We sell to small garages and farm workshops, and they keep asking for a floor-standing shop press in the 12 tonne class for pushing bearings, bushes and gears on and off and straightening the odd shaft. Plan on 4,000 a year. It has to give the full 12 tonnes by hand, with no more than 350 N on the handle, and it mustn't be possible to pump it more than 15% past that. When the user lets the load off, it should draw back by itself.

The work is up to 600 mm tall and 400 mm wide, down to flat parts, and nobody should need packing blocks to reach it. I want at least 100 mm of pressing travel in one go. Shafts up to 35 mm thick must be able to hang down through whatever holds the work. Keep it under 1,450 mm high, on a patch of floor 650 wide by 550 deep with the handle taken out. It bolts to the M10 floor anchors our customers already have, 498 mm apart across and 410 mm front to back. People step on anything near the floor, so it must take 100 kg there. Garages are damp and oily. Two people have to carry it in, so aim for 55 kg.

Factory cost should be around 180 euros. Whatever makes the force is built by us too, because we have to supply its spares. We have welding, machining, grinding, sheet work, presses, saws and a coating line, and the usual suppliers for castings, forgings, mouldings, springs, heat treatment, plating and standard parts.

---

Twelve tonnes is 118 kN. The brief allows 15% over, so I set an overload valve at 640 bar, and with the 50 mm bore chosen below that is 126 kN. I size the frame for 126 kN and the hand for 118.

**Closing the force**

A C-frame gives open access, but with 400 mm wide work its throat is at least 200 mm. The column then bends under 118 kN × 200 mm = 23.6 kN·m. At 200 MPa that needs 118 cm³ of section modulus, about two 120 mm channels, or 35 kg before any arms. Two uprights in tension weigh 22 kg, so I take an H-frame. The force closes through header, uprights, pins and bed, and the floor carries only weight.

For the force, a 40 × 7 trapezoidal screw needs about 390 N·m. At 350 N that is a lever over 1.1 m long, swung in circles. A hydraulic jack with a hand pump does it with a short handle.

The jack could stand under the bed and push up, but shafts have to hang exactly there. Hung upside down from the header, its pump would draw air. So the jack stands upright on a sliding carriage and pushes its ram against the header. Body, carriage and nose go down together, and two springs lift them again.

**Reaching 600 mm of work without blocks**

The bed sits on two pins in seven pairs of holes at 90 mm pitch. Work that just misses one position costs up to 90 mm of travel in the next, and the last 10 mm before the spill hole are no good for heavy pressing. So the stroke is 90 + 100 + 10 = 200 mm; one of 125 would leave 35 at the worst height, those last 10 included. With the bed lowest and the ram home there are 607 mm between nose and arbor plates. With the bed highest there are 68 mm, and the stroke closes that. The total height comes to 1,310 mm. The uprights stand 534 mm over their backs, open side inward, which leaves 442 mm between flanges and puts the feet's holes over the anchors.

**Frame sections**

Cost points to rolled channel, sawn and drilled. The header is two 80 mm channels in S355, bolted at 490 mm centres. A thrust plate below and a cap above stiffen the middle, and a rib carries the ram's load into the webs. At the thrust plate's edge, leaving out the cap, the channels see 63 kN × 170 mm / 53,000 mm³ = 200 MPa.

The bed uses the same channels with 7.94 mm doublers welded to the webs' backs against twist. With the arbor plates pushed together and the load at mid-span it sees 63 kN × 245 mm / 70,000 mm³ = 220 MPa. I estimate 280 with the twist. Channels of 65 mm would save about 2.5 kg, but take the bed to about 330 MPa before twist, against a yield of 355. I keep 80.

The uprights are 100 × 46 channels. Direct tension across the pin holes is 63 kN / 821 mm² = 77 MPa. The load sits off the channel's centroid, so I estimate 170 in all.

Each 17 mm pin is sheared on both sides at 31.4 kN / 227 mm² = 138 MPa. Over the 8.8 mm between the middles of flange and web it also bends, at about 570 MPa. That rules out S355, so the pins are 42CrMo4 hardened to 38 HRC, then zinc plated and baked.

Four M12 bolts hold the header. Their sleeves are 102.5 mm long, welded through the uprights and proud of a channel rolled 2 mm oversize. The header therefore clamps on the sleeves and not on flanges of uncertain width.

The arbor plates are loose 12.7 mm wear steel, each with a vee. Pushed together, the vees pass a 42 mm shaft. The spreader between the feet is a 35 mm angle. With 1,000 N at its middle it sees about 150 MPa, which S235 takes.

**The jack**

The piston seal is good for 700 bar. A 45 mm bore would need 742 bar at the rating, while 50 mm needs 601. The cylinder is 62 mm quenched and tempered alloy tube, honed. Its hoop stress at the overload setting is 64 × (31² + 25²)/(31² − 25²) = 302 MPa in the plain wall, and about 350 at the root of the foot thread.

The pump plunger runs in a 9.5 mm bore, so it takes 118 kN × (9.5/50)² = 4,260 N. The hand, 50 mm from the handle's end, is 436 mm from the link pin and the plunger is 27 mm from it, so the hand pushes 264 N. I expect about 285 with friction. One stroke moves the plunger 20 mm and the ram 0.73, so full travel takes about 275 strokes. A two-speed pump would shorten that, but it means a second plunger and more valves, and the cost aim settles it.

At 200 mm the seal's lip uncovers a 1 mm hole in the cylinder and the oil spills to the reservoir. The top nut is a last stop 2 mm further on, so normal pumping never loads it.

The ram is 280 mm long and stands 59 mm out of the top nut when home. At full stroke the jack is 525 mm tall. Even a bare ram of that length, free to turn at both ends, would buckle only at about 550 kN.

The base is sand-cast ductile iron: it carries the cylinder, pump, valves and link lug in one piece. That asks for draft, fillets and machining stock, and for straight passages that can be drilled from outside and plugged. The reservoir shell is 86 mm across and 212.5 deep, so it is deep drawn in four steps with an anneal between. The top nut clamps it between two gaskets.

**Getting it back up**

Each spring is 40 mm across and has 50 coils of 4.2 mm wire, a rate of 1.38 N/mm and 75 N of initial tension. With the ram home it is stretched 89 mm and pulls 198 N, so the pair pulls 396 N. The moving weight is about 118 N, and I estimate 130 to 250 N of seal friction. At full stroke each spring pulls 474 N, and I estimate 1,310 MPa where the wire bends from the coil into the hook, so I ask for wire of at least 1,700 MPa tensile strength. A ring under the thrust plate keeps the ram's end central.

**Making and assembling**

The larger plates are laser cut. The small levers, eyes and end plates, needed in thousands, are stamped. The carriage is folded from 4.76 mm sheet. Frame weldments are powder coated, with 4 mm of play where bed and carriage slide over the uprights. Balls, seals, plugs, clips, clevis pins and fasteners are bought in standard sizes.

The jack is built first: valves, cylinder, ram with piston, shell, top nut, then pump. It is filled, bled, set and tested. Next the uprights are bolted to spreader and feet, the pins go in and the bed is lowered on. Carriage, jack and header follow, then springs, arbor plates and handle.

**Check against the brief**

- 12 tonnes: met by calculation at 601 bar, plus a few more for springs and friction; a proof load is to be done.
- Hand force 350 N: 264 N worked out, about 285 expected; to be tested.
- Overload limit 15%: the setting is 7% over; to be tested on each jack.
- Draws back by itself: to be tested. The margin is thin if friction reaches 250 N: 396 − 118 − 250 = 28 N. In that case stronger springs must be drawn before release.
- Work 600 tall and 400 wide, no blocks: met, 607 and 442 mm.
- Travel 100 mm: met, with nothing to spare at the worst work height. Of the 200 mm stroke up to 90 can go on reaching work whose height falls between two bed positions, and heavy pressing in the last 10 mm wears the seal on the spill hole, which leaves 100. The nose stands 65 mm below the carriage's flanges, so pushing a part deeper than that into wide work takes a drift.
- 35 mm shafts: met, 42 mm.
- Height and floor: met, 1,310 mm high, 559 wide over the foot bolts and 480 deep.
- Anchors: met, 498 × 410 mm.
- 100 kg near the floor: met by calculation.
- Damp: coating, paint and plating serve most of it; to be tested. The return springs and arbor plates are only blackened, which won't keep rust off for long. They need a finish that doesn't embrittle hard steel, such as zinc flake.
- 55 kg: missed. I set 53 kg as the goal in the specification, but the pieces add up to about 73, with the springs counted as wire and not as the plain tubes drawn. The six channels alone weigh about 40 kg, and I keep them for the margin they leave under yield. Bed, arbor plates, pins and handle, about 19 kg, must be carried in separately, which leaves about 54 kg. That leaves only 1 kg for the guard, so it must be carried in separately too; whether all this will do is a question for the buyer.
- 180 euros: not costed. Sawn stock, a single-speed pump and stamped levers serve it, but material, bought parts and hours have to be priced before release.
- Jack built by us, for its spares: met, all but its standard parts are drawn for our shops and suppliers.
- 4,000 a year: casting, drawing and stamping suit it; our machine hours are still to be worked out.

Other weak spots: bolt holes and pin seats reach yield locally and will bed in. Some oil seeps through the spill hole onto the piston while the ram is home, and returns near full stroke. There is no guard, so the user needs eye protection and should stand aside. A hinged polycarbonate guard must cover the work front and rear; its hinges have to be laid out clear of bed, pins and handle at every height, its thickness has to be tested against a bursting bearing, and it adds weight and cost.

Not yet in the model that follows:

- Guard: holds up release.
- Rustproof finish on return springs and arbor plates: holds up release.
- Bed and guard carried separately: holds up release until the buyer has answered.

design.py (build123d, millimetres) builds the pieces and their assembly, and ends with product, the parts list, where each made piece names the folder of its shop programs. Its other words: bodies: what moves as one, the first standing still; joins: how the copies of a body hold; joints: a tree, each at 0 in the pose drawn; flexible: thin and springy; stops: copies that meet at the end of a range; loops: pins that close a linkage; springs: their two ends; order: each copy with the way it comes from, and how far; show: about six seconds of the product at work; yearly: how many are made in a year; spec: the ratings, loads, sizes and flows of such a product; fills: oil, gas, sand, potting or vacuum in a vessel, not drawn. Part 1 of 2:

FILE: design.py
"""12 ton H-frame shop press with its bottle jack."""
from math import atan2, cos, degrees, hypot, pi, radians, sin, sqrt, tan

from build123d import *


RATING, RELIEF_BAR = 118000, 640  # newtons, and the overload valve's setting

# Frame
HEIGHT, WIDTH = 1310, 534
POST_D, POST_FLANGE, POST_WEB, POST_T, POST_ROOT = 100, 46, 4.5, 7.6, 7
BEAM_H, BEAM_FLANGE, BEAM_WEB, BEAM_T, BEAM_ROOT = 80, 45, 6, 8, 8  # header and bed: channel UPN 80
BEAM_SLOPE, TOE_R = 0.08, 4
FOOT_ANGLE, FOOT_ROOT, SPREADER_ANGLE, SPREADER_ROOT, ANGLE_T = 40, 6, 35, 5, 4  # angles EN 10056
POST_Z = ANGLE_T + FOOT_ROOT  # the uprights end above the feet's root radius
POST_L = HEIGHT - POST_Z
GAUGE = 22  # from an upright's back to its line of holes
PIN_X = WIDTH / 2 - GAUGE
PIN_D, PIN_L, PIN_HOLE, PIN_CHAMFER, PIN_Y = 17, 225, 18, 1.5, -100
HOLE_Z, HOLE_PITCH, HOLES, BED_HOLE = 84, 90, 7, 4
WEB_HOLE, WEB_HOLE_Z = 9, 243
M12_HOLE, M10_HOLE, M8_HOLE = 13, 11, 9
HEADER_L, HEADER_PITCH, HEADER_BOLT_L, HEADER_THREAD_L = 540, 35, 150, 36
HEADER_SPOT = 25  # heads and washers seat clear of the root radius
SLEEVE_D, SLEEVE_HOLE = 20, 20.24  # precision tube in 51/64 inch holes, welded through both flanges of the uprights
SLEEVE_L = POST_D + 2.5  # proud of a channel that is rolled 2 oversize, so the header seats on the sleeves
HEADER_GAP = SLEEVE_L + 1  # slips over the coated sleeves; the bolts draw it shut, which is left undrawn
HEADER_Z = HEIGHT - BEAM_H / 2
THRUST_L, THRUST_W, THRUST_T, PLATE_R = 150, 170, 7.94, 4
THRUST_Z = HEIGHT - BEAM_H - THRUST_T
RIB_T, RIB_H = 15.88, BEAM_H - THRUST_T  # carries the ram's thrust into the header's webs
CAP_L = 200  # closes the header's top where it bends most
RING_D, RING_TIP, RING_H, RING_BORE = 70, 62, 10, 36
BAR_D, BAR_X, BAR_Z, BAR_GAP = 12, 157, 1237, 6  # spring bars on the rear header channel; the hooks go over their free ends
FOOT_L, ANCHOR_X, ANCHOR_Y = 480, 22, 205
FOOT_BOLT_Y, FOOT_BOLT_Z = 23.5, 29
END_L, END_H, END_T, END_R, END_Z = 68, 40, 4.76, 3, 5  # spreader's end plates
END_X = WIDTH / 2 - POST_WEB - END_T
SPREADER_Z = END_Z + (SPREADER_ANGLE + ANGLE_T) * sin(pi / 4)

# Bed
GUIDE_GAP, GUIDE_X = POST_D + 4, WIDTH / 2 - POST_FLANGE - 2  # bed and carriage slide on the uprights as rolled and coated
BED_L, TIE_X = 530, 199
DOUBLER_T = 7.94  # on the webs' backs from upright to upright; they keep the channels from twisting, and their ends guide the bed
SPACER_D, SPACER_WALL = 30, 8
SPACER_L = GUIDE_GAP - 2 * DOUBLER_T
PIN_Z = HOLE_Z + BED_HOLE * HOLE_PITCH - (PIN_HOLE - PIN_D) / 2
BED_Z = PIN_Z + PIN_D / 2 + BEAM_H / 2
ARBOR_W, ARBOR_L, ARBOR_T, ARBOR_GAP, ARBOR_R = 90, 200, 12.7, 28, 2
VEE_W, VEE_DEPTH, VEE_R = 66, 28, 6

# Carriage and return springs
CARRIAGE_Z, CARRIAGE_L, CARRIAGE_H, CARRIAGE_T, CARRIAGE_R = 848, 494, 40, 4.76, 5
CARRIAGE_W = GUIDE_GAP + 2 * CARRIAGE_T
NOTCH_R = 4.8  # the web is cut back, the flanges guide
NOSE_D, NOSE_L, NOSE_CHAMFER = 40, 100, 1
EYE_X, EYE_R, EYE_HOLE, EYE_T = 180, 8.5, 7.5, 4.76
SPRING_D, SPRING_WIRE, SPRING_COILS, SPRING_TENSION = 40, 4.2, 50, 75  # close wound, with an initial tension in newtons; 198 N with the ram home, 474 N at full stroke
HOOK_D, HOOK_TURN = 20, 280  # at the middle of the wire
SPRING_FREE = SPRING_COILS * SPRING_WIRE + 2 * HOOK_D
HOOK_INSIDE = (HOOK_D - SPRING_WIRE) / 2
HOOK_LOW = CARRIAGE_Z + EYE_R + EYE_HOLE / 2 + sqrt(HOOK_INSIDE**2 - EYE_T**2 / 4)  # the hooks' centres
HOOK_HIGH = BAR_Z + BAR_D / 2 - HOOK_INSIDE
SPRING_L = hypot(EYE_X - BAR_X, HOOK_HIGH - HOOK_LOW) + HOOK_D
SPRING_LEAN = degrees(atan2(EYE_X - BAR_X, HOOK_HIGH - HOOK_LOW))

# Jack base; the jack's heights count from its underside
BASE_LEFT, BASE_RIGHT, BASE_W, BASE_T, BASE_R, DRAFT, CAST_R = -53, 70, 102, 8, 8, 2, 2
BASE_H, COLLAR_D, COLLAR_TOP_D, STOCK = 38, 97, 93, 2.5
PUMP_X, BLOCK_X, BLOCK_W, BLOCK_R = 60, 78, 34, 6
LUG_T, LUG_R, PORT_BOSS, PORT_CROWN, PORT_BLEND = 8.5, 9, 22, 9, 1.5
RIB_ROWS = ((7, 63, 9), (21, 45, 5))  # ribs to the front corners: height, reach and width
SCREW_X, SCREW_Y, SPOT_D, SPOT_Z = 44, 36, 14, 6  # two M8 screws with nuts hold the jack down
FLOOR_Z, SEAT_Z, SEAT_D = 20, 34, 86.4  # floors of cylinder and reservoir
FOOT_RING, FOOT_CORD, RECESS_D, RECESS = 51, 2, 55.2, 1.5  # O-ring under the cylinder, which seats on the shoulder round it
OIL_Z, OIL_D, RISER_R = 8, 4, 36  # oil passages, and the circle on which they enter the reservoir
SUCTION_Y, DELIVERY_Y, OUTLET_X, DRAIN_Y = -4.5, 6.5, 10, -15
STRAINER_D, STRAINER_SEAT, STRAINER_H = 5, 5, 5  # on the suction passage
BALL_D, POCKET_D, BALL_SEAT_Z = 6, 8, 12.5  # check valves; their seats and the release seat are lapped
CLIP_D, CLIP_T, CLIP_SLOT, CLIP_Z, CLIP_REACH = 8.4, 0.8, 0.9, 18.4, 2  # DIN 472 8 x 0.8
PORT_D, PORT_THREAD = 7.5, 10  # sealing bore and thread of both valve ports
RELEASE_Z, RELEASE_Y, RELEASE_SEAT_Y, RELEASE_PITCH, RELEASE_TAP = 13, -62, -28, 1.5, 10.5
RELIEF_X, RELIEF_Y, RELIEF_SEAT_Y, RELIEF_TAP, RELIEF_D, RELIEF_BALL = 22, 60, 12, 18.5, 1.5, 2.5  # overload valve; its seat is coined with its ball before it is set
PLUG_D, PLUG_PITCH, PLUG_L = 8, 1, 8  # DIN 906: M8x1 in the passages, M10x1 over the overload screw
POINT = tan(radians(31))  # slope of a drill's point
FINE, UNDERCUT, LEAD_IN = 1.5, 2.5, 1  # fine threads: pitch, relief and chamfer

# Cylinder, ram and reservoir
BORE, STROKE, CYLINDER_D = 50, 200, 62  # 600 bar at the rating; EN 10297-1 tube, quenched and tempered to 900 MPa, yields at 1700 bar
SHELL_D, SHELL_H, SHELL_T, SHELL_R, SHELL_HOLE = 86, 212.5, 1.52, 7, 68.4
FILLER_D, FILLER_Z = 8, 199  # 0.47 litre stands below it, and the stroke takes 0.39
GASKET_T, GASKET_SET, BASE_GASKET_BORE = 3, 2.25, 79  # free and clamped
NUT_Z = SEAT_Z + SHELL_H + 2 * GASKET_SET
NUT_D, NUT_FLANGE, NUT_H, NUT_AF, NUT_BORE = 74, 4, 15, 48, 35.1
SKIRT_D, SKIRT_L, NUT_THREAD, NUT_RELIEF = 68, 19.5, 60, 61  # the nut screws over the cylinder
REGISTER_D, REGISTER_L, REGISTER_SPIGOT, REGISTER_PLAY = 58, 3, 3.5, 0.05  # centres the nut on the cylinder; the spigot is the longer, so the nut seats on its rim
WIPER_CORD, WIPER_GROOVE, WIPER_W, WIPER_Z = 3, 40, 4, 3  # O-ring round the ram
PISTON_H, PISTON_LIP, PISTON_LIP_D, DISH_D, DISH = 25, 3, 45, 40, 1
CUP_BORE, CUP_H, CUP_LIP, BACKUP_T, CUP_GROOVE = 40, 7, 1, 2, 9.5  # U-cup 40 x 50 x 7
CUP_Z = PISTON_LIP + CUP_GROOVE - BACKUP_T - CUP_H
RAM_D, RAM_L, PLAY = 35, 280, 0.1  # long enough to keep the springs stretched 89 when it is home
PILOT_D, PILOT_L, PILOT_FIT, PILOT_CORE, PILOT_HOLE_L = 16, 16, 0.04, 15.5, 18  # the piston is pressed into the ram
CYLINDER_Z = FLOOR_Z + RECESS
BYPASS_D, OVERRUN = 1, 2  # the stroke ends where the cup's lip uncovers this hole and the oil spills to the reservoir, short of the nut
BYPASS_Z = STROKE - RECESS + CUP_Z + CUP_LIP + BYPASS_D / 2  # from the cylinder's foot
ROOF = FLOOR_Z + PISTON_H + STROKE + OVERRUN - NUT_Z  # the nut's roof seats on the cylinder, which sets the gaskets' squeeze, and is the piston's last stop
CYLINDER_L = NUT_Z + ROOF - CYLINDER_Z
CYLINDER_THREAD_L, NECK_L, MOUTH_D, MOUTH_L = 15, 20, 53, 5.5  # the mouth leads the cup in
DOG_W, DOG_DEPTH = 6.4, 3.5  # two notches in the cylinder's rim take the key that tightens it
VENT_D, VENT_Z = 2, ROOF - REGISTER_L - UNDERCUT / 2  # through the notches it vents the room above the piston
RAM_OUT = THRUST_Z - CARRIAGE_Z - FLOOR_Z - PISTON_H - RAM_L

# Pump and handle
PUMP_BORE, BARREL_AF, BARREL_H, BARREL_THREAD, BARREL_SPIGOT = 9.5, 24, 23.5, 20, 13.5
WASHER_T, WASHER_SEAT_D, WASHER_Z = 1.5, 24.2, BASE_H - 1  # a recess centres and confines the copper ring
BARREL_Z = WASHER_Z + WASHER_T
PLUNGER_D, PLUNGER_L, HEAD_D, HEAD_TIP, TONGUE_T = PUMP_BORE - 0.04, 37, 16, 6, 6.2
SHOULDER, CROWN, CROWN_EDGE = 20, 7.5, 4  # of the plunger's head, below and above its pin
GLAND_D, GLAND_W, GLAND_Z, GLAND_CORD, GLAND_BACKUP = 6.7, 3.6, 3, 1.8, 1.2
PIVOT_D, PIVOT_HOLE, LEVER, DROOP, SWING = 8, 8.3, 27, 9, 45
PIVOT_Z = BARREL_Z + BARREL_H + SHOULDER
PIVOT_PIN_L, LINK_PIN_L, SPLIT_GAP = 18, 20, 1.4  # ISO 2341 B, with the cross hole just past the plates
STRIP_T, CHEEK_GAP, CHEEK_R, CHEEK_TOP = 3.04, 6.6, 9.5, 9
LINK_L, LINK_W, JOGGLE, JOGGLE_Z, JOGGLE_ANGLE, BEND_R = 65, 16, 4.5, 15, 8, 6
PIVOT_GRIP, LINK_GRIP = CHEEK_GAP + 2 * STRIP_T, 2 * (JOGGLE + STRIP_T)
LINK_Y = LEVER * cos(radians(DROOP))
LINK_Z = PIVOT_Z + LEVER * sin(radians(DROOP)) - LINK_L
SOCKET_D, SOCKET_L, SOCKET_BORE, SOCKET_END, SOCKET_R, SOCKET_Y = 26, 58, 20.5, 4, 4, 35
SOCKET_Z = CHEEK_TOP + sqrt(SOCKET_D**2 - CHEEK_GAP**2) / 2
LIFT = radians(SWING - DROOP)
TONGUE_L = CHEEK_R / cos(LIFT) + sqrt(HEAD_D**2 - CHEEK_GAP**2) / 2 * tan(LIFT)  # its ledges stop the cheeks at the top of the swing
PUMP_STROKE = LEVER * (sin(radians(DROOP)) + sin(LIFT))
HANDLE_D, HANDLE_WALL, HANDLE_L, HANDLE_CHAMFER = 20, 3, 490, 0.6
KEY_W, KEY_L = 4.8, 9  # the handle's notch turns the release screw

# Valve screws
TIP_D, TIP_PEG, TIP_GROOVE, TIP_GROOVE_W, TIP_GROOVE_Z, TIP_CORD = 7.3, 5, 5.1, 2, 1.5, 1.5
RELEASE_TIP, RELEASE_L, RELEASE_THREAD_L, TOMMY_D, TOMMY_L, TOMMY_Z = 15.5, 36, 12, 4, 20, 31.5  # its O-ring stays in the bore as long as its thread holds
ADJUSTER_TIP, ADJUSTER_L, SLOT_W, SLOT_DEPTH = 10, 18, 1.6, 2
FOLLOWER_D, FOLLOWER_T, PEG_D, PEG_L, DIMPLE = 7.2, 3, 4, 3, 0.5
VALVE_WIRE, VALVE_COILS, VALVE_FITTED, RELIEF_LIFT = 1.4, 7, 16, 0.8
VALVE_RATE = 81500 * VALVE_WIRE**4 / (8 * (FOLLOWER_D - VALVE_WIRE) ** 3 * VALVE_COILS)
VALVE_FREE = VALVE_FITTED + RELIEF_BAR / 10 * pi / 4 * RELIEF_D**2 / VALVE_RATE
BALL_RISE = sqrt(BALL_D**2 - OIL_D**2) / 2
BALL_LIFT = CLIP_Z - sqrt(BALL_D**2 / 4 - CLIP_REACH**2) - BALL_SEAT_Z - BALL_RISE
RELIEF_BALL_Y = RELIEF_SEAT_Y + sqrt(RELIEF_BALL**2 - RELIEF_D**2) / 2
FOLLOWER_Y = RELIEF_BALL_Y + RELIEF_BALL / 2 / sin(pi / 3) - DIMPLE

# Hole patterns
SIDES = (-1, 1)
CHECKS = [(PUMP_X, SUCTION_Y), (OUTLET_X, DELIVERY_Y)]  # inlet and outlet valve
SUCTION_X = sqrt(RISER_R**2 - SUCTION_Y**2)
RISERS = [(SUCTION_X, SUCTION_Y, OIL_Z), (PUMP_X, DELIVERY_Y, OIL_Z), (RELIEF_X, sqrt(RISER_R**2 - RELIEF_X**2), OIL_Z),
          (0, -RISER_R, RELEASE_Z), (0, DRAIN_Y, RELEASE_Z)]
JACK_SCREWS = [(s * SCREW_X, SCREW_Y) for s in SIDES]
RELEASE_PORT, RELIEF_PORT = ((0, RELEASE_Y, RELEASE_Z), (0, 1, 0)), ((RELIEF_X, RELIEF_Y, OIL_Z), (0, -1, 0))
SUCTION_PORT, DELIVERY_PORT = PLUG_PORTS = [((BLOCK_X, y, OIL_Z), (-1, 0, 0)) for y in (SUCTION_Y, DELIVERY_Y)]
TAPPED = [(*port, d - pitch, depth + 1.5 * pitch, d, pitch, depth) for port, d, pitch, depth in (  # mouth, way, core, depth, thread, pitch and tapped depth
    *[(port, PLUG_D, PLUG_PITCH, PLUG_L + 1.5) for port in PLUG_PORTS],
    (RELEASE_PORT, PORT_THREAD, RELEASE_PITCH, RELEASE_TAP), (RELIEF_PORT, PORT_THREAD, PLUG_PITCH, RELIEF_TAP))]
REAMED = [(*RELEASE_PORT, PORT_D, RELEASE_SEAT_Y - RELEASE_Y - (PORT_D - OIL_D) / 2 * POINT),
          (*RELIEF_PORT, PORT_D, RELIEF_Y - RELIEF_SEAT_Y - (PORT_D - RELIEF_D) / 2 * POINT),
          ((SUCTION_X, SUCTION_Y, SEAT_Z), (0, 0, -1), STRAINER_D, STRAINER_SEAT)]
PASSAGES = [(*SUCTION_PORT, OIL_D, BLOCK_X - SUCTION_X + 2), (*DELIVERY_PORT, OIL_D, BLOCK_X - OUTLET_X + 2),
            (*RELEASE_PORT, OIL_D, DRAIN_Y - RELEASE_Y + 2), (*RELIEF_PORT, RELIEF_D, RELIEF_Y - DELIVERY_Y)]
LUG_HOLE = ((PUMP_X + LUG_T / 2, LINK_Y, LINK_Z), (-1, 0, 0), PIVOT_HOLE, LUG_T + 0.5)
BYPASS = ((CYLINDER_D / 2, 0, BYPASS_Z), (-1, 0, 0), BYPASS_D, (CYLINDER_D - BORE) / 2 + 0.5)
POST_FLANGE_HOLES = [(HOLE_Z + k * HOLE_PITCH - POST_Z, PIN_HOLE) for k in range(HOLES)] + [(HEADER_Z + s * HEADER_PITCH / 2 - POST_Z, SLEEVE_HOLE) for s in SIDES]
POST_WEB_HOLES = [(FOOT_BOLT_Z - POST_Z, M10_HOLE), (WEB_HOLE_Z - POST_Z, WEB_HOLE)]
HEADER_HOLES = [(s * PIN_X, t * HEADER_PITCH / 2) for s in SIDES for t in SIDES]
END_HOLES = [(s * FOOT_BOLT_Y, FOOT_BOLT_Z - END_Z - END_H / 2) for s in SIDES]
BED_HOLES = [(s * TIE_X, 0) for s in SIDES]

CUT = Mode.SUBTRACT
UP = (Align.CENTER, Align.CENTER, Align.MIN)


# Features that many pieces share
def rod(d, z0, z1, mode=Mode.ADD):
    with Locations((0, 0, z0)):
        Cylinder(d / 2, z1 - z0, align=UP, mode=mode)


def groove(d, z0, z1):
    """Turns the piece down to d between two heights."""
    with BuildPart() as waste:
        rod(2 * COLLAR_D, z0, z1)
        rod(d, z0, z1, CUT)
    add(waste.part, mode=CUT)


def drilled(at, way, d, depth, thread=0, pitch=0, tapped=0):
    with BuildPart() as hole:
        rod(d, -1, depth)
        with Locations((0, 0, depth)):
            Cone(d / 2, 0, d / 2 * POINT, align=UP)
        if thread:
            rod(thread, -1, tapped)
    add(Plane(at, z_dir=way) * hole.part, mode=CUT)


def rim(piece, d, z):
    """The circular edge of diameter d at height z."""
    return [e for e in piece.edges().filter_by(GeomType.CIRCLE) if abs(2 * e.radius - d) + abs(e.arc_center.Z - z) < 1e-3]


def ring(bore, d, length):
    with BuildPart() as piece:
        rod(d, 0, length)
        rod(bore, 0, length, CUT)
    return piece.part


def channel(depth, flange, web, thickness, slope, root):
    """Hot-rolled channel; its back lies on x = 0, and its flanges have their thickness halfway out."""
    inner = depth / 2 - thickness
    with BuildSketch() as section:
        Polygon((0, 0), (web, 0), (web, inner - slope * (flange / 2 - web)), (flange, inner + slope * flange / 2), (flange, depth / 2), (0, depth / 2), align=None)
        for x, radius in ((web, root), (flange, TOE_R)):
            fillet(section.vertices().sort_by_distance((x, inner, 0))[0], radius)
        mirror(about=Plane.XZ)
    return section.sketch


def angle(leg, root):
    with BuildSketch() as section:
        Rectangle(leg, ANGLE_T, align=Align.MIN)
        Rectangle(ANGLE_T, leg, align=Align.MIN)
        for x, y, radius in ((ANGLE_T, ANGLE_T, root), (leg, ANGLE_T, root / 2), (ANGLE_T, leg, root / 2)):
            fillet(section.vertices().sort_by_distance((x, y, 0))[0], radius)
    return section.sketch


POST_SECTION = channel(POST_D, POST_FLANGE, POST_WEB, POST_T, 0, POST_ROOT)
BEAM_SECTION = channel(BEAM_H, BEAM_FLANGE, BEAM_WEB, BEAM_T, BEAM_SLOPE, BEAM_ROOT)
FOOT_SECTION, SPREADER_SECTION = angle(FOOT_ANGLE, FOOT_ROOT), angle(SPREADER_ANGLE, SPREADER_ROOT)


# Frame
def make_upright():
    with BuildPart() as upright:
        extrude(POST_SECTION, POST_L, dir=(0, 0, 1))
        for z, d in POST_FLANGE_HOLES:
            with Locations(Location((GAUGE, 0, z), (90, 0, 0))):
                Hole(d / 2, POST_D)
        for z, d in POST_WEB_HOLES:
            with Locations(*[Location((0, s * FOOT_BOLT_Y, z), (0, 90, 0)) for s in SIDES]):
                Hole(d / 2, 2 * POST_WEB)
    return upright.part


def beam(length, holes):
    with BuildPart() as piece:
        extrude(Plane.YZ * BEAM_SECTION, length / 2, both=True)
        with Locations(*[Location((x, 0, z), (90, 0, 0)) for x, z in holes]):
            Hole(M12_HOLE / 2, 2 * BEAM_WEB)
    return piece.part


def make_header_channel():
    with BuildPart() as header:
        add(beam(HEADER_L, HEADER_HOLES))
        with Locations(*[Location((x, BEAM_WEB, z), (-90, 0, 0)) for x, z in HEADER_HOLES]):
            rod(HEADER_SPOT, 0, BEAM_FLANGE, CUT)
    return header.part


def make_bed_channel():
    return beam(BED_L, BED_HOLES)


def make_thrust_plate():
    with BuildPart() as plate:
        with BuildSketch():
            RectangleRounded(THRUST_L, THRUST_W, PLATE_R)
        extrude(amount=THRUST_T)
    return plate.part


def make_header_rib():
    with BuildPart() as rib:
        with BuildSketch():
            Rectangle(HEADER_GAP, RIB_H)
        extrude(amount=RIB_T / 2, both=True)
    return rib.part


def make_header_cap():
    with BuildPart() as cap:
        with BuildSketch():
            Rectangle(CAP_L, HEADER_GAP)
        extrude(amount=THRUST_T)
    return cap.part


def make_header_sleeve():
    return ring(M12_HOLE, SLEEVE_D, SLEEVE_L)


def make_locating_ring():
    with BuildPart() as collar:
        Cone(RING_TIP / 2, RING_D / 2, RING_H, align=UP)
        Hole(RING_BORE / 2)
        chamfer(rim(collar, RING_BORE, 0), LEAD_IN)
    return collar.part


def make_spring_bar():
    with BuildPart() as bar:
        rod(BAR_D, 0, HEADER_GAP - BAR_GAP)
    return bar.part


def make_foot():
    with BuildPart() as foot:
        extrude(Plane.ZX * FOOT_SECTION, FOOT_L / 2, both=True)
        with Locations(*[(ANCHOR_X, s * ANCHOR_Y, 0) for s in SIDES], *[Location((0, s * FOOT_BOLT_Y, FOOT_BOLT_Z), (0, 90, 0)) for s in SIDES]):
            Hole(M10_HOLE / 2, 2 * ANGLE_T)
    return foot.part


def make_spreader():
    with BuildPart() as spreader:
        extrude(Plane.YZ * SPREADER_SECTION, END_X, both=True)
    return spreader.part


def make_end_plate():
    with BuildPart() as plate:
        with BuildSketch():
            RectangleRounded(END_L, END_H, END_R)
            with Locations(*END_HOLES):
                Circle(M10_HOLE / 2, mode=CUT)
        extrude(amount=END_T)
    return plate.part


def make_bed_doubler():
    with BuildPart() as doubler:
        with BuildSketch():
            Rectangle(2 * GUIDE_X, BEAM_H)
            with Locations(*BED_HOLES):
                Circle(M12_HOLE / 2, mode=CUT)
        extrude(amount=DOUBLER_T)
    return doubler.part


def make_bed_spacer():
    return ring(SPACER_D - 2 * SPACER_WALL, SPACER_D, SPACER_L)


def make_support_pin():
    with BuildPart() as pin:
        rod(PIN_D, 0, PIN_L)
        chamfer(pin.edges().filter_by(GeomType.CIRCLE), PIN_CHAMFER)
    return pin.part


def make_arbor_plate():
    with BuildPart() as plate:
        with BuildSketch() as outline:
            Rectangle(ARBOR_W, ARBOR_L, align=(Align.MIN, Align.CENTER))
            Polygon((0, -VEE_W / 2), (VEE_DEPTH, 0), (0, VEE_W / 2), align=None, mode=CUT)
            root, *corners = outline.vertices().sort_by_distance((VEE_DEPTH, 0, 0))
            fillet(corners, ARBOR_R)
            fillet(outline.vertices().sort_by_distance(root)[0], VEE_R)
        extrude(amount=ARBOR_T)
    return plate.part


# Carriage
def make_carriage():
    with BuildPart() as carriage:
        with BuildSketch(Plane.YZ):
            with Locations((0, CARRIAGE_H)):
                RectangleRounded(CARRIAGE_W, 2 * CARRIAGE_H, CARRIAGE_R + CARRIAGE_T)
                RectangleRounded(GUIDE_GAP, 2 * (CARRIAGE_H - CARRIAGE_T), CARRIAGE_R, mode=CUT)
            split(bisect_by=Plane.XZ.offset(-CARRIAGE_H))
        extrude(amount=CARRIAGE_L / 2, both=True)
        with BuildSketch():
            with Locations(*[(s * CARRIAGE_L / 2, 0) for s in SIDES]):
                RectangleRounded(CARRIAGE_L - 2 * GUIDE_X, GUIDE_GAP, NOTCH_R)
        extrude(amount=CARRIAGE_H, mode=CUT)
        with Locations(*[(x, -y) for x, y in JACK_SCREWS]):
            Hole(M8_HOLE / 2, 2 * CARRIAGE_T)
    return carriage.part


def make_nose():
    with BuildPart() as nose:
        rod(NOSE_D, 0, NOSE_L)
        chamfer(rim(nose, NOSE_D, NOSE_L), NOSE_CHAMFER)
    return nose.part


def make_spring_eye():
    with BuildPart() as eye:
        with BuildSketch():
            Circle(EYE_R)
            Rectangle(2 * EYE_R, EYE_R, align=(Align.CENTER, Align.MAX))
            Circle(EYE_HOLE / 2, mode=CUT)
        extrude(amount=EYE_T / 2, both=True)
    return eye.part


def make_return_spring():
    """The coil is a plain tube between two open hooks; its length ends at the middle of their wire."""
    lead = (SPRING_D - SPRING_WIRE) / 2
    with BuildPart() as hook:
        with BuildLine(Plane.XZ):
            Line((-lead, HOOK_D), (0, HOOK_D))
            JernArc((0, HOOK_D), (1, 0), HOOK_D / 2, -HOOK_TURN)
        with BuildSketch(Plane((-lead, 0, HOOK_D), z_dir=(1, 0, 0))):
            Circle(SPRING_WIRE / 2)
        sweep()
    with BuildPart() as spring:
        with Locations((0, 0, HOOK_D - 1)):
            add(ring(SPRING_D - 2 * SPRING_WIRE, SPRING_D, SPRING_L - 2 * HOOK_D + 2))
        with Locations(Location((0, 0, 0), (0, 0, 180)), Location((0, 0, SPRING_L), (180, 0, 0))):
            add(hook.part)
        Box(2 * SPRING_D, 2 * SPRING_D, SPRING_L, align=UP, mode=Mode.INTERSECT)
    return spring.part


# Jack
def pad(x0, x1, width, top, corner):
    """A drafted block of the casting."""
    with BuildPart() as block:
        with BuildSketch(Plane.XY.offset(-STOCK)):
            with Locations(((x0 + x1) / 2, 0)):
                RectangleRounded(x1 - x0, width, corner)
        extrude(amount=top + STOCK, taper=DRAFT)
    return block.part


def boss(width, z, rise, reach, crown):
    """A drafted, round-backed arm of the casting along +y, round an axis at height z."""
    with BuildPart() as arm:
        with BuildSketch(Plane.XZ) as section:
            with Locations((0, -STOCK)):
                Trapezoid(width, z + rise + STOCK, 90 - DRAFT, align=(Align.CENTER, Align.MIN))
            fillet(section.vertices().group_by(Axis.Y)[-1], crown)
        extrude(amount=-reach - 2)
        split(bisect_by=Plane((0, reach, z), z_dir=(0, -1, -tan(radians(DRAFT)))))
    return arm.part


def rib():
    with BuildPart() as web:
        for z, reach, width in RIB_ROWS:
            with BuildSketch(Plane.XY.offset(z)):
                Rectangle(reach, width, align=(Align.MIN, Align.CENTER))
        loft(ruled=True)
    return web.part


def base_casting():
    """The base as cast, with stock on its underside and top; each feature is filleted into the ones before it."""
    features = [pad(BASE_LEFT, BASE_RIGHT, BASE_W, BASE_T, BASE_R),
                pad(0, BLOCK_X + (OIL_Z + STOCK) * tan(radians(DRAFT)), BLOCK_W, BASE_H + STOCK, BLOCK_R),
                Pos(PUMP_X, 0) * boss(LUG_T, LINK_Z, LUG_R, LINK_Y + LUG_R, CAST_R),
                *[Rot(0, 0, turn) * rib() for turn in (-45, -135)]]
    ports = [Rot(0, 0, 180) * boss(PORT_BOSS, RELEASE_Z, PORT_BOSS / 2, -RELEASE_Y, PORT_CROWN),
             Pos(RELIEF_X, 0) * boss(PORT_BOSS, OIL_Z, PORT_BOSS / 2, RELIEF_Y, PORT_CROWN)]
    with BuildPart() as casting:
        with Locations((0, 0, -STOCK)):
            Cone(COLLAR_D / 2, COLLAR_TOP_D / 2, BASE_H + 2 * STOCK, align=UP)
        for group, radius in ((features, CAST_R), (ports, PORT_BLEND)):
            for feature in group:
                add(feature)
                fillet(casting.edges(Select.NEW).filter_by_position(Axis.Z, 0, BASE_H), radius)
    return casting.part


def make_jack_base():
    with BuildPart() as base:
        add(base_casting())
        Box(2 * COLLAR_D, 2 * COLLAR_D, BASE_H, align=UP, mode=Mode.INTERSECT)
        rod(SEAT_D, SEAT_Z, BASE_H, CUT)
        rod(CYLINDER_D, CYLINDER_Z, SEAT_Z, CUT)  # M62x1.5
        rod(CYLINDER_D + 0.4, CYLINDER_Z, CYLINDER_Z + UNDERCUT, CUT)
        rod(RECESS_D, FLOOR_Z, CYLINDER_Z, CUT)
        with Locations((PUMP_X, 0)):
            rod(WASHER_SEAT_D, WASHER_Z, BASE_H, CUT)
            rod(BARREL_THREAD, WASHER_Z - BARREL_SPIGOT, WASHER_Z, CUT)  # M20x1.5
            rod(BARREL_THREAD - FINE, FLOOR_Z, WASHER_Z, CUT)
        for x, y in CHECKS:
            drilled((x, y, FLOOR_Z), (0, 0, -1), POCKET_D, FLOOR_Z - BALL_SEAT_Z - (POCKET_D - OIL_D) / 2 * POINT)
            drilled((x, y, FLOOR_Z), (0, 0, -1), OIL_D, FLOOR_Z - OIL_Z)
            with Locations((x, y, CLIP_Z)):
                Cylinder(CLIP_D / 2, CLIP_SLOT, align=UP, mode=CUT)
        for x, y, z in RISERS:
            drilled((x, y, BASE_H), (0, 0, -1), OIL_D, BASE_H - z)
        for hole in (*TAPPED, *REAMED, *PASSAGES, LUG_HOLE):
            drilled(*hole)
        with Locations(*[(x, y, BASE_T) for x, y in JACK_SCREWS]):
            CounterBoreHole(M8_HOLE / 2, SPOT_D / 2, BASE_T - SPOT_Z, BASE_T)
    return base.part


def make_cylinder():
    register = CYLINDER_L - REGISTER_SPIGOT
    with BuildPart() as cylinder:
        add(ring(BORE, CYLINDER_D, CYLINDER_L))  # M62x1.5 at the foot
        groove(NUT_THREAD, CYLINDER_L - NECK_L, CYLINDER_L)  # M60x1.5
        groove(REGISTER_D - REGISTER_PLAY, register, CYLINDER_L)
        chamfer(rim(cylinder, CYLINDER_D, 0) + rim(cylinder, NUT_THREAD, register), LEAD_IN)
        chamfer(rim(cylinder, REGISTER_D - REGISTER_PLAY, CYLINDER_L), LEAD_IN / 2)  # clears the corner of the nut's roof
        with Locations((0, 0, CYLINDER_L - MOUTH_L)):
            Cone(BORE / 2, MOUTH_D / 2, MOUTH_L, align=UP, mode=CUT)
        with Locations((0, 0, CYLINDER_L - DOG_DEPTH)):
            Box(DOG_W, CYLINDER_D, DOG_DEPTH, align=UP, mode=CUT)
        drilled(*BYPASS)
    return cylinder.part


def shell_form(inset, length):
    """The drawn cup's outside, or its inside one wall further in."""
    with BuildPart() as form:
        rod(SHELL_D - 2 * inset, SHELL_H - length, SHELL_H - inset)
        fillet(form.edges().sort_by(Axis.Z)[-1], SHELL_R - inset)
    return form.part


def make_shell():
    with BuildPart() as shell:
        add(shell_form(0, SHELL_H))
        add(shell_form(SHELL_T, SHELL_H), mode=CUT)
        Hole(SHELL_HOLE / 2)
        with Locations(Location((0, SHELL_D / 2, FILLER_Z), (90, 0, 0))):
            Hole(FILLER_D / 2, 2 * SHELL_T)
    return shell.part


def make_base_gasket():
    return ring(BASE_GASKET_BORE, SHELL_D, GASKET_T)


def make_top_gasket():
    return ring(SKIRT_D, NUT_D, GASKET_T)


def make_top_nut():
    register = ROOF - REGISTER_L
    with BuildPart() as nut:
        rod(NUT_D, 0, NUT_FLANGE)
        rod(SKIRT_D, -SKIRT_L, 0)
        chamfer(rim(nut, SKIRT_D, -SKIRT_L) + rim(nut, NUT_D, NUT_FLANGE), LEAD_IN)
        with BuildSketch():
            RegularPolygon(NUT_AF / 2, 6, major_radius=False)
        extrude(amount=NUT_H)
        Hole(NUT_BORE / 2)
        rod(NUT_THREAD, -SKIRT_L, register, CUT)  # M60x1.5
        rod(NUT_RELIEF, register - UNDERCUT, register, CUT)
        rod(REGISTER_D, register, ROOF, CUT)
        rod(WIPER_GROOVE, WIPER_Z, WIPER_Z + WIPER_W, CUT)
        drilled((0, SKIRT_D / 2, VENT_Z), (0, -1, 0), VENT_D, (SKIRT_D - NUT_THREAD) / 2)
    return nut.part


def make_ram():
    with BuildPart() as ram:
        rod(RAM_D - PLAY, 0, RAM_L)
        chamfer(ram.edges().filter_by(GeomType.CIRCLE), LEAD_IN)
        drilled((0, 0, 0), (0, 0, 1), PILOT_CORE, PILOT_HOLE_L + 1)
        rod(PILOT_D, 0, PILOT_HOLE_L, CUT)
        chamfer(rim(ram, PILOT_D, 0), LEAD_IN / 2)
    return ram.part


def make_piston():
    """Its iron land runs in the steel bore without galling."""
    with BuildPart() as piston:
        rod(BORE - PLAY, 0, PISTON_H)
        rod(PILOT_D + PILOT_FIT, PISTON_H, PISTON_H + PILOT_L)
        chamfer(rim(piston, BORE - PLAY, PISTON_H) + rim(piston, PILOT_D + PILOT_FIT, PISTON_H + PILOT_L), LEAD_IN / 2)
        groove(PISTON_LIP_D, 0, PISTON_LIP)
        groove(CUP_BORE, PISTON_LIP, PISTON_LIP + CUP_GROOVE)
        rod(DISH_D, 0, DISH, CUT)  # lets the oil under it when it is home
    return piston.part


def make_pump_barrel():
    with BuildPart() as barrel:
        with BuildSketch():
            RegularPolygon(BARREL_AF / 2, 6, major_radius=False)
        extrude(amount=BARREL_H)
        rod(BARREL_THREAD, -BARREL_SPIGOT, 0)  # M20x1.5
        chamfer(rim(barrel, BARREL_THREAD, -BARREL_SPIGOT), LEAD_IN)
        groove(BARREL_THREAD - UNDERCUT, -UNDERCUT, 0)
        Hole(PUMP_BORE / 2)
        chamfer(rim(barrel, PUMP_BORE, BARREL_H), LEAD_IN / 2)
    return barrel.part


def make_plunger():
    foot = -SHOULDER - PLUNGER_L
    with BuildPart() as plunger:
        rod(PLUNGER_D, foot, 0)
        chamfer(rim(plunger, PLUNGER_D, foot), LEAD_IN / 2)
        groove(GLAND_D, foot + GLAND_Z, foot + GLAND_Z + GLAND_W)
        rod(HEAD_D, -SHOULDER, CROWN_EDGE)
        with Locations((0, 0, CROWN_EDGE)):
            Cone(HEAD_D / 2, HEAD_TIP / 2, CROWN - CROWN_EDGE, align=UP)
        with Locations(*[(s * (TONGUE_T + HEAD_D) / 2, 0, -TONGUE_L) for s in SIDES]):
            Box(HEAD_D, HEAD_D, TONGUE_L + CROWN, align=UP, mode=CUT)
        with Locations(Rotation(0, 90, 0)):
            Hole(PIVOT_HOLE / 2)
    return plunger.part


def make_socket():
    with BuildPart() as socket:
        rod(SOCKET_D, 0, SOCKET_L)
        fillet(rim(socket, SOCKET_D, 0), SOCKET_R)
        chamfer(rim(socket, SOCKET_D, SOCKET_L), LEAD_IN / 2)
        rod(SOCKET_BORE, SOCKET_END, SOCKET_L, CUT)
    return socket.part


def make_socket_cheek():
    with BuildPart() as cheek:
        with BuildSketch() as outline:
            with Locations((LEVER / 2, CHEEK_TOP)):
                Rectangle(LEVER + 2 * CHEEK_R, CHEEK_TOP + CHEEK_R, align=(Align.CENTER, Align.MAX))
            fillet(outline.vertices().group_by(Axis.Y)[0], CHEEK_R)
            fillet(outline.vertices().group_by(Axis.Y)[-1], STRIP_T)
            with Locations((0, 0), (LEVER, 0)):
                Circle(PIVOT_HOLE / 2, mode=CUT)
        extrude(amount=STRIP_T)
    return cheek.part


def make_link():
    with BuildPart() as link:
        with BuildSketch(Plane.XZ):
            with BuildLine():
                FilletPolyline((-LINK_W, JOGGLE + STRIP_T / 2), (JOGGLE_Z, JOGGLE + STRIP_T / 2), (JOGGLE_Z + JOGGLE / tan(radians(JOGGLE_ANGLE)), STRIP_T / 2),
                               (LINK_L + LINK_W, STRIP_T / 2), radius=BEND_R + STRIP_T / 2)
                offset(amount=STRIP_T / 2)
            make_face()
        extrude(amount=LINK_W, both=True)
        with BuildSketch():
            SlotCenterPoint((LINK_L / 2, 0), (LINK_L, 0), LINK_W)
            with Locations((0, 0), (LINK_L, 0)):
                Circle(PIVOT_HOLE / 2, mode=CUT)
        extrude(amount=LINK_W, both=True, mode=Mode.INTERSECT)
    return link.part


def make_handle():
    with BuildPart() as handle:
        add(ring(HANDLE_D - 2 * HANDLE_WALL, HANDLE_D, HANDLE_L))
        chamfer(handle.edges().group_by(Axis.Z)[-1], HANDLE_CHAMFER)
        with BuildSketch(Plane.XZ):
            SlotOverall(2 * KEY_L, KEY_W, rotation=90)
        extrude(amount=HANDLE_D, both=True, mode=CUT)
    return handle.part


def valve_screw(tip, length):
    """Its peg bears on the release ball, or centres the overload spring."""
    with BuildPart() as screw:
        rod(PORT_THREAD, tip, length)
        chamfer(screw.edges().filter_by(GeomType.CIRCLE), LEAD_IN)
        rod(TIP_D, 0, tip)
        rod(PEG_D, -TIP_PEG, 0)
        groove(TIP_GROOVE, TIP_GROOVE_Z, TIP_GROOVE_Z + TIP_GROOVE_W)
    return screw.part


def make_release_screw():
    with BuildPart() as screw:
        add(valve_screw(RELEASE_TIP, RELEASE_L))  # M10
        with Locations(Location((0, 0, TOMMY_Z), (90, 0, 0))):
            Hole(TOMMY_D / 2)
    return screw.part


def make_overload_screw():
    with BuildPart() as screw:
        add(valve_screw(ADJUSTER_TIP, ADJUSTER_L))  # M10x1
        with Locations((0, 0, ADJUSTER_L - SLOT_DEPTH)):
            Box(2 * PORT_THREAD, SLOT_W, SLOT_DEPTH, align=UP, mode=CUT)
    return screw.part


def make_follower():
    with BuildPart() as follower:
        rod(FOLLOWER_D, 0, FOLLOWER_T)
        chamfer(rim(follower, FOLLOWER_D, 0), LEAD_IN)  # clears the cone round the seat
        rod(PEG_D, FOLLOWER_T, FOLLOWER_T + PEG_L)
        Cone(DIMPLE * tan(pi / 3), 0, DIMPLE, align=UP, mode=CUT)
    return follower.part


def make_overload_spring():
    return ring(FOLLOWER_D - 2 * VALVE_WIRE, FOLLOWER_D, VALVE_FITTED)


# Bought parts
def hexagon(af, height, bore=0):
    with BuildPart() as head:
        rod(af / cos(pi / 6), 0, height)
        chamfer(head.edges().filter_by(GeomType.CIRCLE), af * 0.07)
        with BuildSketch():
            RegularPolygon(af / 2, 6, major_radius=False)
        extrude(amount=height, mode=Mode.INTERSECT)
        if bore:
            Hole(bore / 2)
    return head.part


def make_bolt(d, length, af, height):
    with BuildPart() as bolt:
        add(hexagon(af, height))
        rod(d, -length, 0)
        chamfer(rim(bolt, d, -length), 0.6)
    return bolt.part


def socket_screw(d, length, head_d, head_h, key):
    with BuildPart() as screw:
        rod(d, -length, 0)
        if head_h:
            rod(head_d, 0, head_h)
        with BuildSketch(Plane.XY.offset(head_h)):
            RegularPolygon(key / 2, 6, major_radius=False)
        extrude(amount=-4, mode=CUT)
    return screw.part


def make_o_ring(bore, cord):
    with BuildPart() as o_ring:
        Torus((bore + cord) / 2, cord / 2)
    return o_ring.part


def make_ball(d):
    with BuildPart() as ball:
        Sphere(d / 2)
    return ball.part


def make_cup():
    a, b = CUP_BORE / 2, BORE / 2
    with BuildPart() as cup:
        with BuildSketch(Plane.XZ):
            Polygon((a, CUP_H), (a, 4), (a - 0.5, CUP_LIP), (a + 1.2, 0), ((a + b) / 2, 3), (b - 1.2, 0), (b + 0.5, CUP_LIP), (b, 4), (b, CUP_H), align=None)  # lips drawn free
        revolve()
    return cup.part


def split_ring(bore, d, length, slit):
    with BuildPart() as piece:
        add(ring(bore, d, length))
        Box(slit, d, length, align=(Align.CENTER, Align.MAX, Align.MIN), mode=CUT)
    return piece.part


def make_circlip():
    with BuildPart() as clip:
        with BuildSketch():
            Circle(CLIP_D / 2)
            Circle(CLIP_D / 2 - 1.1, mode=CUT)
            with PolarLocations(CLIP_REACH + 1, 2, start_angle=-40, angular_range=160):
                Circle(1)
                Circle(0.5, mode=CUT)
            Polygon((0, 0), (CLIP_D, -0.6 * CLIP_D), (CLIP_D, 0.6 * CLIP_D), align=None, mode=CUT)
        extrude(amount=CLIP_T)
    return clip.part


def make_strainer():
    with BuildPart() as strainer:
        rod(STRAINER_D + 0.08, 1 - STRAINER_SEAT, STRAINER_H)
        rod(STRAINER_D + 1, 0, 0.5)
        rod(STRAINER_D - 0.6, -STRAINER_SEAT, STRAINER_H - 0.3, CUT)
        with Locations(Location((0, 0, 2.5), (90, 0, 0)), Location((0, 0, 2.5), (0, 90, 0))):
            Hole(1.3, STRAINER_D)
    return strainer.part


def make_filler_plug():
    with BuildPart() as plug:
        rod(FILLER_D + 5, 0, 3)
        fillet(rim(plug, FILLER_D + 5, 3), 2)
        rod(FILLER_D + 1, -SHELL_T - 0.3, 0)
        with Locations((0, 0, -SHELL_T - 3.3)):
            Cone(FILLER_D / 2 - 1, FILLER_D / 2 + 1.1, 3, align=UP)
    return plug.part


def make_clevis_pin(length, grip):
    with BuildPart() as pin:
        rod(14, 0, 3)
        rod(PIVOT_D, -length, 0)
        chamfer(rim(pin, 14, 3) + rim(pin, PIVOT_D, -length), 0.8)
        with Locations(Location((0, 0, -grip - SPLIT_GAP), (0, 90, 0))):
            Hole(1)
    return pin.part


def make_split_pin():
    with BuildPart() as pin:
        rod(1.75, -PIVOT_D / 2 - 1.5, PIVOT_D / 2 + 0.5)
        with Locations(Location((0, 0, PIVOT_D / 2 + 1.8), (90, 0, 0))):
            Torus(1.3, 0.45)
        with Locations(*[Location((0, 0, -PIVOT_D / 2 - 0.8), (0, s * 110, 0)) for s in SIDES]):
            Cylinder(0.5, 7, align=UP)
    return pin.part


# Places
def along(x, y, z, way, x_dir=None):
    return Plane((x, y, z), x_dir=x_dir, z_dir=way).location

X, Y = Vector(1, 0, 0), Vector(0, 1, 0)
TURNS = (Rot(0, 0, 0), Rot(0, 0, 180))  # left and right, or rear and front
JACK = Pos(0, 0, CARRIAGE_Z)
SPRINGS = [turn * Pos(-EYE_X, 0, HOOK_LOW) * Rot(0, SPRING_LEAN, 0) * Pos(0, 0, -HOOK_D / 2) for turn in TURNS]
PISTON = JACK * Pos(0, 0, FLOOR_Z + RAM_OUT)
PLUNGER = JACK * Pos(PUMP_X, 0, PIVOT_Z)
GLAND = PLUNGER * Pos(0, 0, GLAND_Z - SHOULDER - PLUNGER_L)
ROCKER = PLUNGER * Rot(DROOP, 0, 0)
LUG = JACK * Pos(PUMP_X, LINK_Y, LINK_Z)
LINK_PIN = LUG * along(LINK_GRIP / 2, 0, 0, X, (0, 0, 1))
PIVOT_PINS = [ROCKER * along(PIVOT_GRIP / 2, y, 0, X, Y) for y in (0, LEVER)]
SPLIT_PINS = [LINK_PIN * Pos(0, 0, -LINK_GRIP), *[place * Pos(0, 0, -PIVOT_GRIP) for place in PIVOT_PINS]]
HANDLE = ROCKER * along(0, SOCKET_Y - SOCKET_END, SOCKET_Z, -Y, X)
RELEASE_BALL = JACK * along(0, RELEASE_SEAT_Y - BALL_RISE, RELEASE_Z, -Y, X)
RELEASE = RELEASE_BALL * Pos(0, 0, BALL_D / 2 + TIP_PEG)
FOLLOWER = JACK * along(RELIEF_X, FOLLOWER_Y, OIL_Z, Y, X)
ADJUSTER = FOLLOWER * Pos(0, 0, FOLLOWER_T + VALVE_FITTED)
HEADER_BOLTS = [along(x, -HEADER_GAP / 2 - BEAM_WEB, HEADER_Z + z, -Y, X) for x, z in HEADER_HOLES]
BED_BOLTS = [along(x, GUIDE_GAP / 2 + BEAM_WEB, BED_Z, Y, X) for x, _ in BED_HOLES]
FOOT_BOLTS = [turn * along(-WIDTH / 2 - ANGLE_T, s * FOOT_BOLT_Y, FOOT_BOLT_Z, -X, Y) for turn in TURNS for s in SIDES]
M12_SEATS = [b * Pos(0, 0, -HEADER_GAP - 2 * BEAM_WEB) * Rot(180, 0, 0) for b in HEADER_BOLTS] + [b * Pos(0, 0, -GUIDE_GAP - 2 * BEAM_WEB) * Rot(180, 0, 0) for b in BED_BOLTS]

if __name__ == "__main__":
    upright, foot, end_plate, header_channel, bed_channel = make_upright(), make_foot(), make_end_plate(), make_header_channel(), make_bed_channel()
    m12_nut, m12_washer, m10_nut, m10_washer = hexagon(18, 10.8, 12), ring(13, 24, 2.5), hexagon(16, 8.4, 10), ring(10.5, 20, 2)
    header_bolt, bed_bolt, foot_bolt = make_bolt(12, HEADER_BOLT_L, 18, 7.5), make_bolt(12, 140, 18, 7.5), make_bolt(10, 30, 16, 6.4)
    assembly = Compound(children=[
        *[turn * Pos(-WIDTH / 2, 0, POST_Z) * upright for turn in TURNS],  # Upright
        *[turn * Pos(-WIDTH / 2 - ANGLE_T, 0, 0) * foot for turn in TURNS],  # Foot
        Pos(0, 0, SPREADER_Z) * Rot(-135, 0, 0) * make_spreader(),  # Spreader-1
        *[turn * along(-END_X - END_T, 0, END_Z + END_H / 2, X, Y) * end_plate for turn in TURNS],  # End plate
        *[place * m10_washer for place in FOOT_BOLTS],  # Foot washer
        *[place * Pos(0, 0, 2) * foot_bolt for place in FOOT_BOLTS],  # Foot bolt
        *[place * Pos(0, 0, -ANGLE_T - POST_WEB - END_T) * Rot(180, 0, 15) * m10_nut for place in FOOT_BOLTS],  # Foot nut
        *[turn * Pos(0, HEADER_GAP / 2, HEADER_Z) * header_channel for turn in TURNS],  # Header channel
        Pos(0, 0, THRUST_Z) * make_thrust_plate(),  # Thrust plate-1
        along(0, 0, THRUST_Z + THRUST_T + RIB_H / 2, X, Y) * make_header_rib(),  # Header rib-1
        Pos(0, 0, HEIGHT - THRUST_T) * make_header_cap(),  # Header cap-1
        Pos(0, 0, THRUST_Z - RING_H) * make_locating_ring(),  # Locating ring-1
        *[along(s * BAR_X, HEADER_GAP / 2, BAR_Z, -Y) * make_spring_bar() for s in SIDES],  # Spring bar
        *[along(x, -SLEEVE_L / 2, HEADER_Z + z, Y) * make_header_sleeve() for x, z in HEADER_HOLES],  # Header sleeve
        *[place * header_bolt for place in HEADER_BOLTS],  # Header bolt
        *[place * m12_washer for place in M12_SEATS],  # Washer
        *[place * Pos(0, 0, 2.5) * m12_nut for place in M12_SEATS],  # Nut
        *[along(s * PIN_X, PIN_Y, PIN_Z, Y) * make_support_pin() for s in SIDES],  # Support pin
        *[turn * Pos(0, GUIDE_GAP / 2, BED_Z) * bed_channel for turn in TURNS],  # Bed channel
        *[turn * along(0, GUIDE_GAP / 2, BED_Z, -Y, X) * make_bed_doubler() for turn in TURNS],  # Bed doubler
        *[along(s * TIE_X, -SPACER_L / 2, BED_Z, Y) * make_bed_spacer() for s in SIDES],  # Bed spacer
        *[place * bed_bolt for place in BED_BOLTS],  # Bed bolt
        *[turn * Pos(ARBOR_GAP / 2, 0, BED_Z + BEAM_H / 2) * make_arbor_plate() for turn in TURNS],  # Arbor plate
        JACK * Rot(180, 0, 0) * make_carriage(),  # Carriage-1
        JACK * Rot(180, 0, 0) * Pos(0, 0, CARRIAGE_T) * make_nose(),  # Nose-1
        *[JACK * along(s * EYE_X, 0, EYE_R, X, Y) * make_spring_eye() for s in SIDES],  # Spring eye
        *[place * make_return_spring() for place in SPRINGS],  # Return spring
        JACK * make_jack_base(),  # Jack base-1
        *[JACK * Pos(x, y, SPOT_Z) * socket_screw(8, 20, 13, 8, 6) for x, y in JACK_SCREWS],  # Jack screw
        *[JACK * along(x, y, -CARRIAGE_T, (0, 0, -1), X) * hexagon(13, 6.8, 8) for x, y in JACK_SCREWS],  # Jack nut
        *[JACK * along(*mouth, X) * socket_screw(PLUG_D, PLUG_L, 0, 0, 4) for mouth, _ in PLUG_PORTS],  # Passage plug
        *[JACK * Pos(x, y, BALL_SEAT_Z + BALL_RISE) * make_ball(BALL_D) for x, y in CHECKS],  # Check ball
        *[JACK * Pos(x, y, CLIP_Z) * make_circlip() for x, y in CHECKS],  # Ball clip
        JACK * Pos(SUCTION_X, SUCTION_Y, SEAT_Z) * make_strainer(),  # Strainer-1
        RELEASE_BALL * make_ball(BALL_D),  # Release ball-1
        RELEASE * make_release_screw(),  # Release screw-1
        RELEASE * along(0, -TOMMY_L / 2, TOMMY_Z, Y) * split_ring(TOMMY_D - 1.6, TOMMY_D, TOMMY_L, 0.5),  # Release pin-1
        JACK * Pos(RELIEF_X, RELIEF_BALL_Y, OIL_Z) * make_ball(RELIEF_BALL),  # Overload ball-1
        FOLLOWER * make_follower(),  # Follower-1
        FOLLOWER * Pos(0, 0, FOLLOWER_T) * make_overload_spring(),  # Overload spring-1
        ADJUSTER * make_overload_screw(),  # Overload screw-1
        JACK * along(RELIEF_X, RELIEF_Y, OIL_Z, Y) * socket_screw(PORT_THREAD, PLUG_L, 0, 0, 5),  # Overload plug-1
        *[place * Pos(0, 0, TIP_GROOVE_Z + TIP_GROOVE_W / 2) * make_o_ring(5, TIP_CORD) for place in (RELEASE, ADJUSTER)],  # Valve O-ring
        JACK * Pos(0, 0, FLOOR_Z + RECESS / 2) * make_o_ring(FOOT_RING, FOOT_CORD),  # Cylinder O-ring-1
        JACK * Pos(0, 0, CYLINDER_Z) * make_cylinder(),  # Cylinder-1
        PISTON * make_piston(),  # Piston-1
        PISTON * Pos(0, 0, CUP_Z) * make_cup(),  # Piston seal-1
        PISTON * Pos(0, 0, PISTON_LIP + CUP_GROOVE - BACKUP_T) * split_ring(CUP_BORE, BORE - PLAY / 2, BACKUP_T, 0.3),  # Piston back-up ring-1
        PISTON * Pos(0, 0, PISTON_H) * make_ram(),  # Ram-1
        JACK * Pos(0, 0, SEAT_Z) * make_base_gasket(),  # Base gasket-1
        JACK * Pos(0, 0, SEAT_Z + GASKET_SET) * make_shell(),  # Shell-1
        JACK * along(0, SHELL_D / 2, SEAT_Z + GASKET_SET + FILLER_Z, Y) * make_filler_plug(),  # Filler plug-1
        JACK * Pos(0, 0, NUT_Z - GASKET_T) * make_top_gasket(),  # Top gasket-1
        JACK * Pos(0, 0, NUT_Z) * make_top_nut(),  # Top nut-1
        JACK * Pos(0, 0, NUT_Z + WIPER_Z + WIPER_W / 2) * make_o_ring(RAM_D - 0.5, WIPER_CORD),  # Ram O-ring-1
        JACK * Pos(PUMP_X, 0, WASHER_Z) * ring(20.2, 24, WASHER_T),  # Barrel washer-1
        JACK * Pos(PUMP_X, 0, BARREL_Z) * make_pump_barrel(),  # Pump barrel-1
        PLUNGER * make_plunger(),  # Plunger-1
        GLAND * Pos(0, 0, (GLAND_W - GLAND_BACKUP) / 2) * make_o_ring(GLAND_D, GLAND_CORD),  # Plunger O-ring-1
        GLAND * Pos(0, 0, GLAND_W - GLAND_BACKUP) * split_ring(GLAND_D, PLUNGER_D, GLAND_BACKUP, 0.3),  # Plunger back-up ring-1
        HANDLE * Pos(0, 0, -SOCKET_END) * make_socket(),  # Socket-1
        *[ROCKER * along(x, 0, 0, X, Y) * make_socket_cheek() for x in (CHEEK_GAP / 2, -CHEEK_GAP / 2 - STRIP_T)],  # Socket cheek
        *[place * make_clevis_pin(PIVOT_PIN_L, PIVOT_GRIP) for place in PIVOT_PINS],  # Pivot pin
        *[LUG * along(0, 0, 0, s * X, (0, 0, 1)) * make_link() for s in SIDES],  # Link
        LINK_PIN * make_clevis_pin(LINK_PIN_L, LINK_GRIP),  # Link pin-1
        *[place * along(0, 0, -SPLIT_GAP, X, Y) * make_split_pin() for place in SPLIT_PINS],  # Split pin
        HANDLE * make_handle(),  # Handle-1
    ])

YELLOW, RED = "#efb714 paint", "#b3172a paint"
S355, C45, ALLOY = "structural steel S355", "steel C45", "alloy steel 42CrMo4"  # the alloy steel comes quenched and tempered, 650 MPa or more


def made(name, material, finish, *threads):
    entry = {"folder": name.lower().replace(" ", "_"), "material": material, "finish": finish}
    return {name: entry | ({"threads": list(threads)} if threads else {})}


def thread(male, d, pitch, z0, z1, x=0):
    return {"male": male, "d": d, "pitch": pitch, "from": [x, 0, z0], "to": [x, 0, z1]}


def copies(name, count):
    return [f"{name}-{k + 1}" for k in range(count)]


def put(names, way, travel):
    return {"put": names.split(", ") if isinstance(names, str) else names, "from": list(way), "travel": travel}


def joint(name, kind, on, place, axis, span, **more):
    return {"name": name, "type": kind, "on": on, "moves": name, "at": list(place.position), "axis": list(axis), "range": span, **more}


def in_jack(x, y, z):
    return [x, y, CARRIAGE_Z + z]


TOP, BELOW = (0, 0, 1), (0, 0, -1)
HANDLE_WAY = HANDLE.z_axis.direction
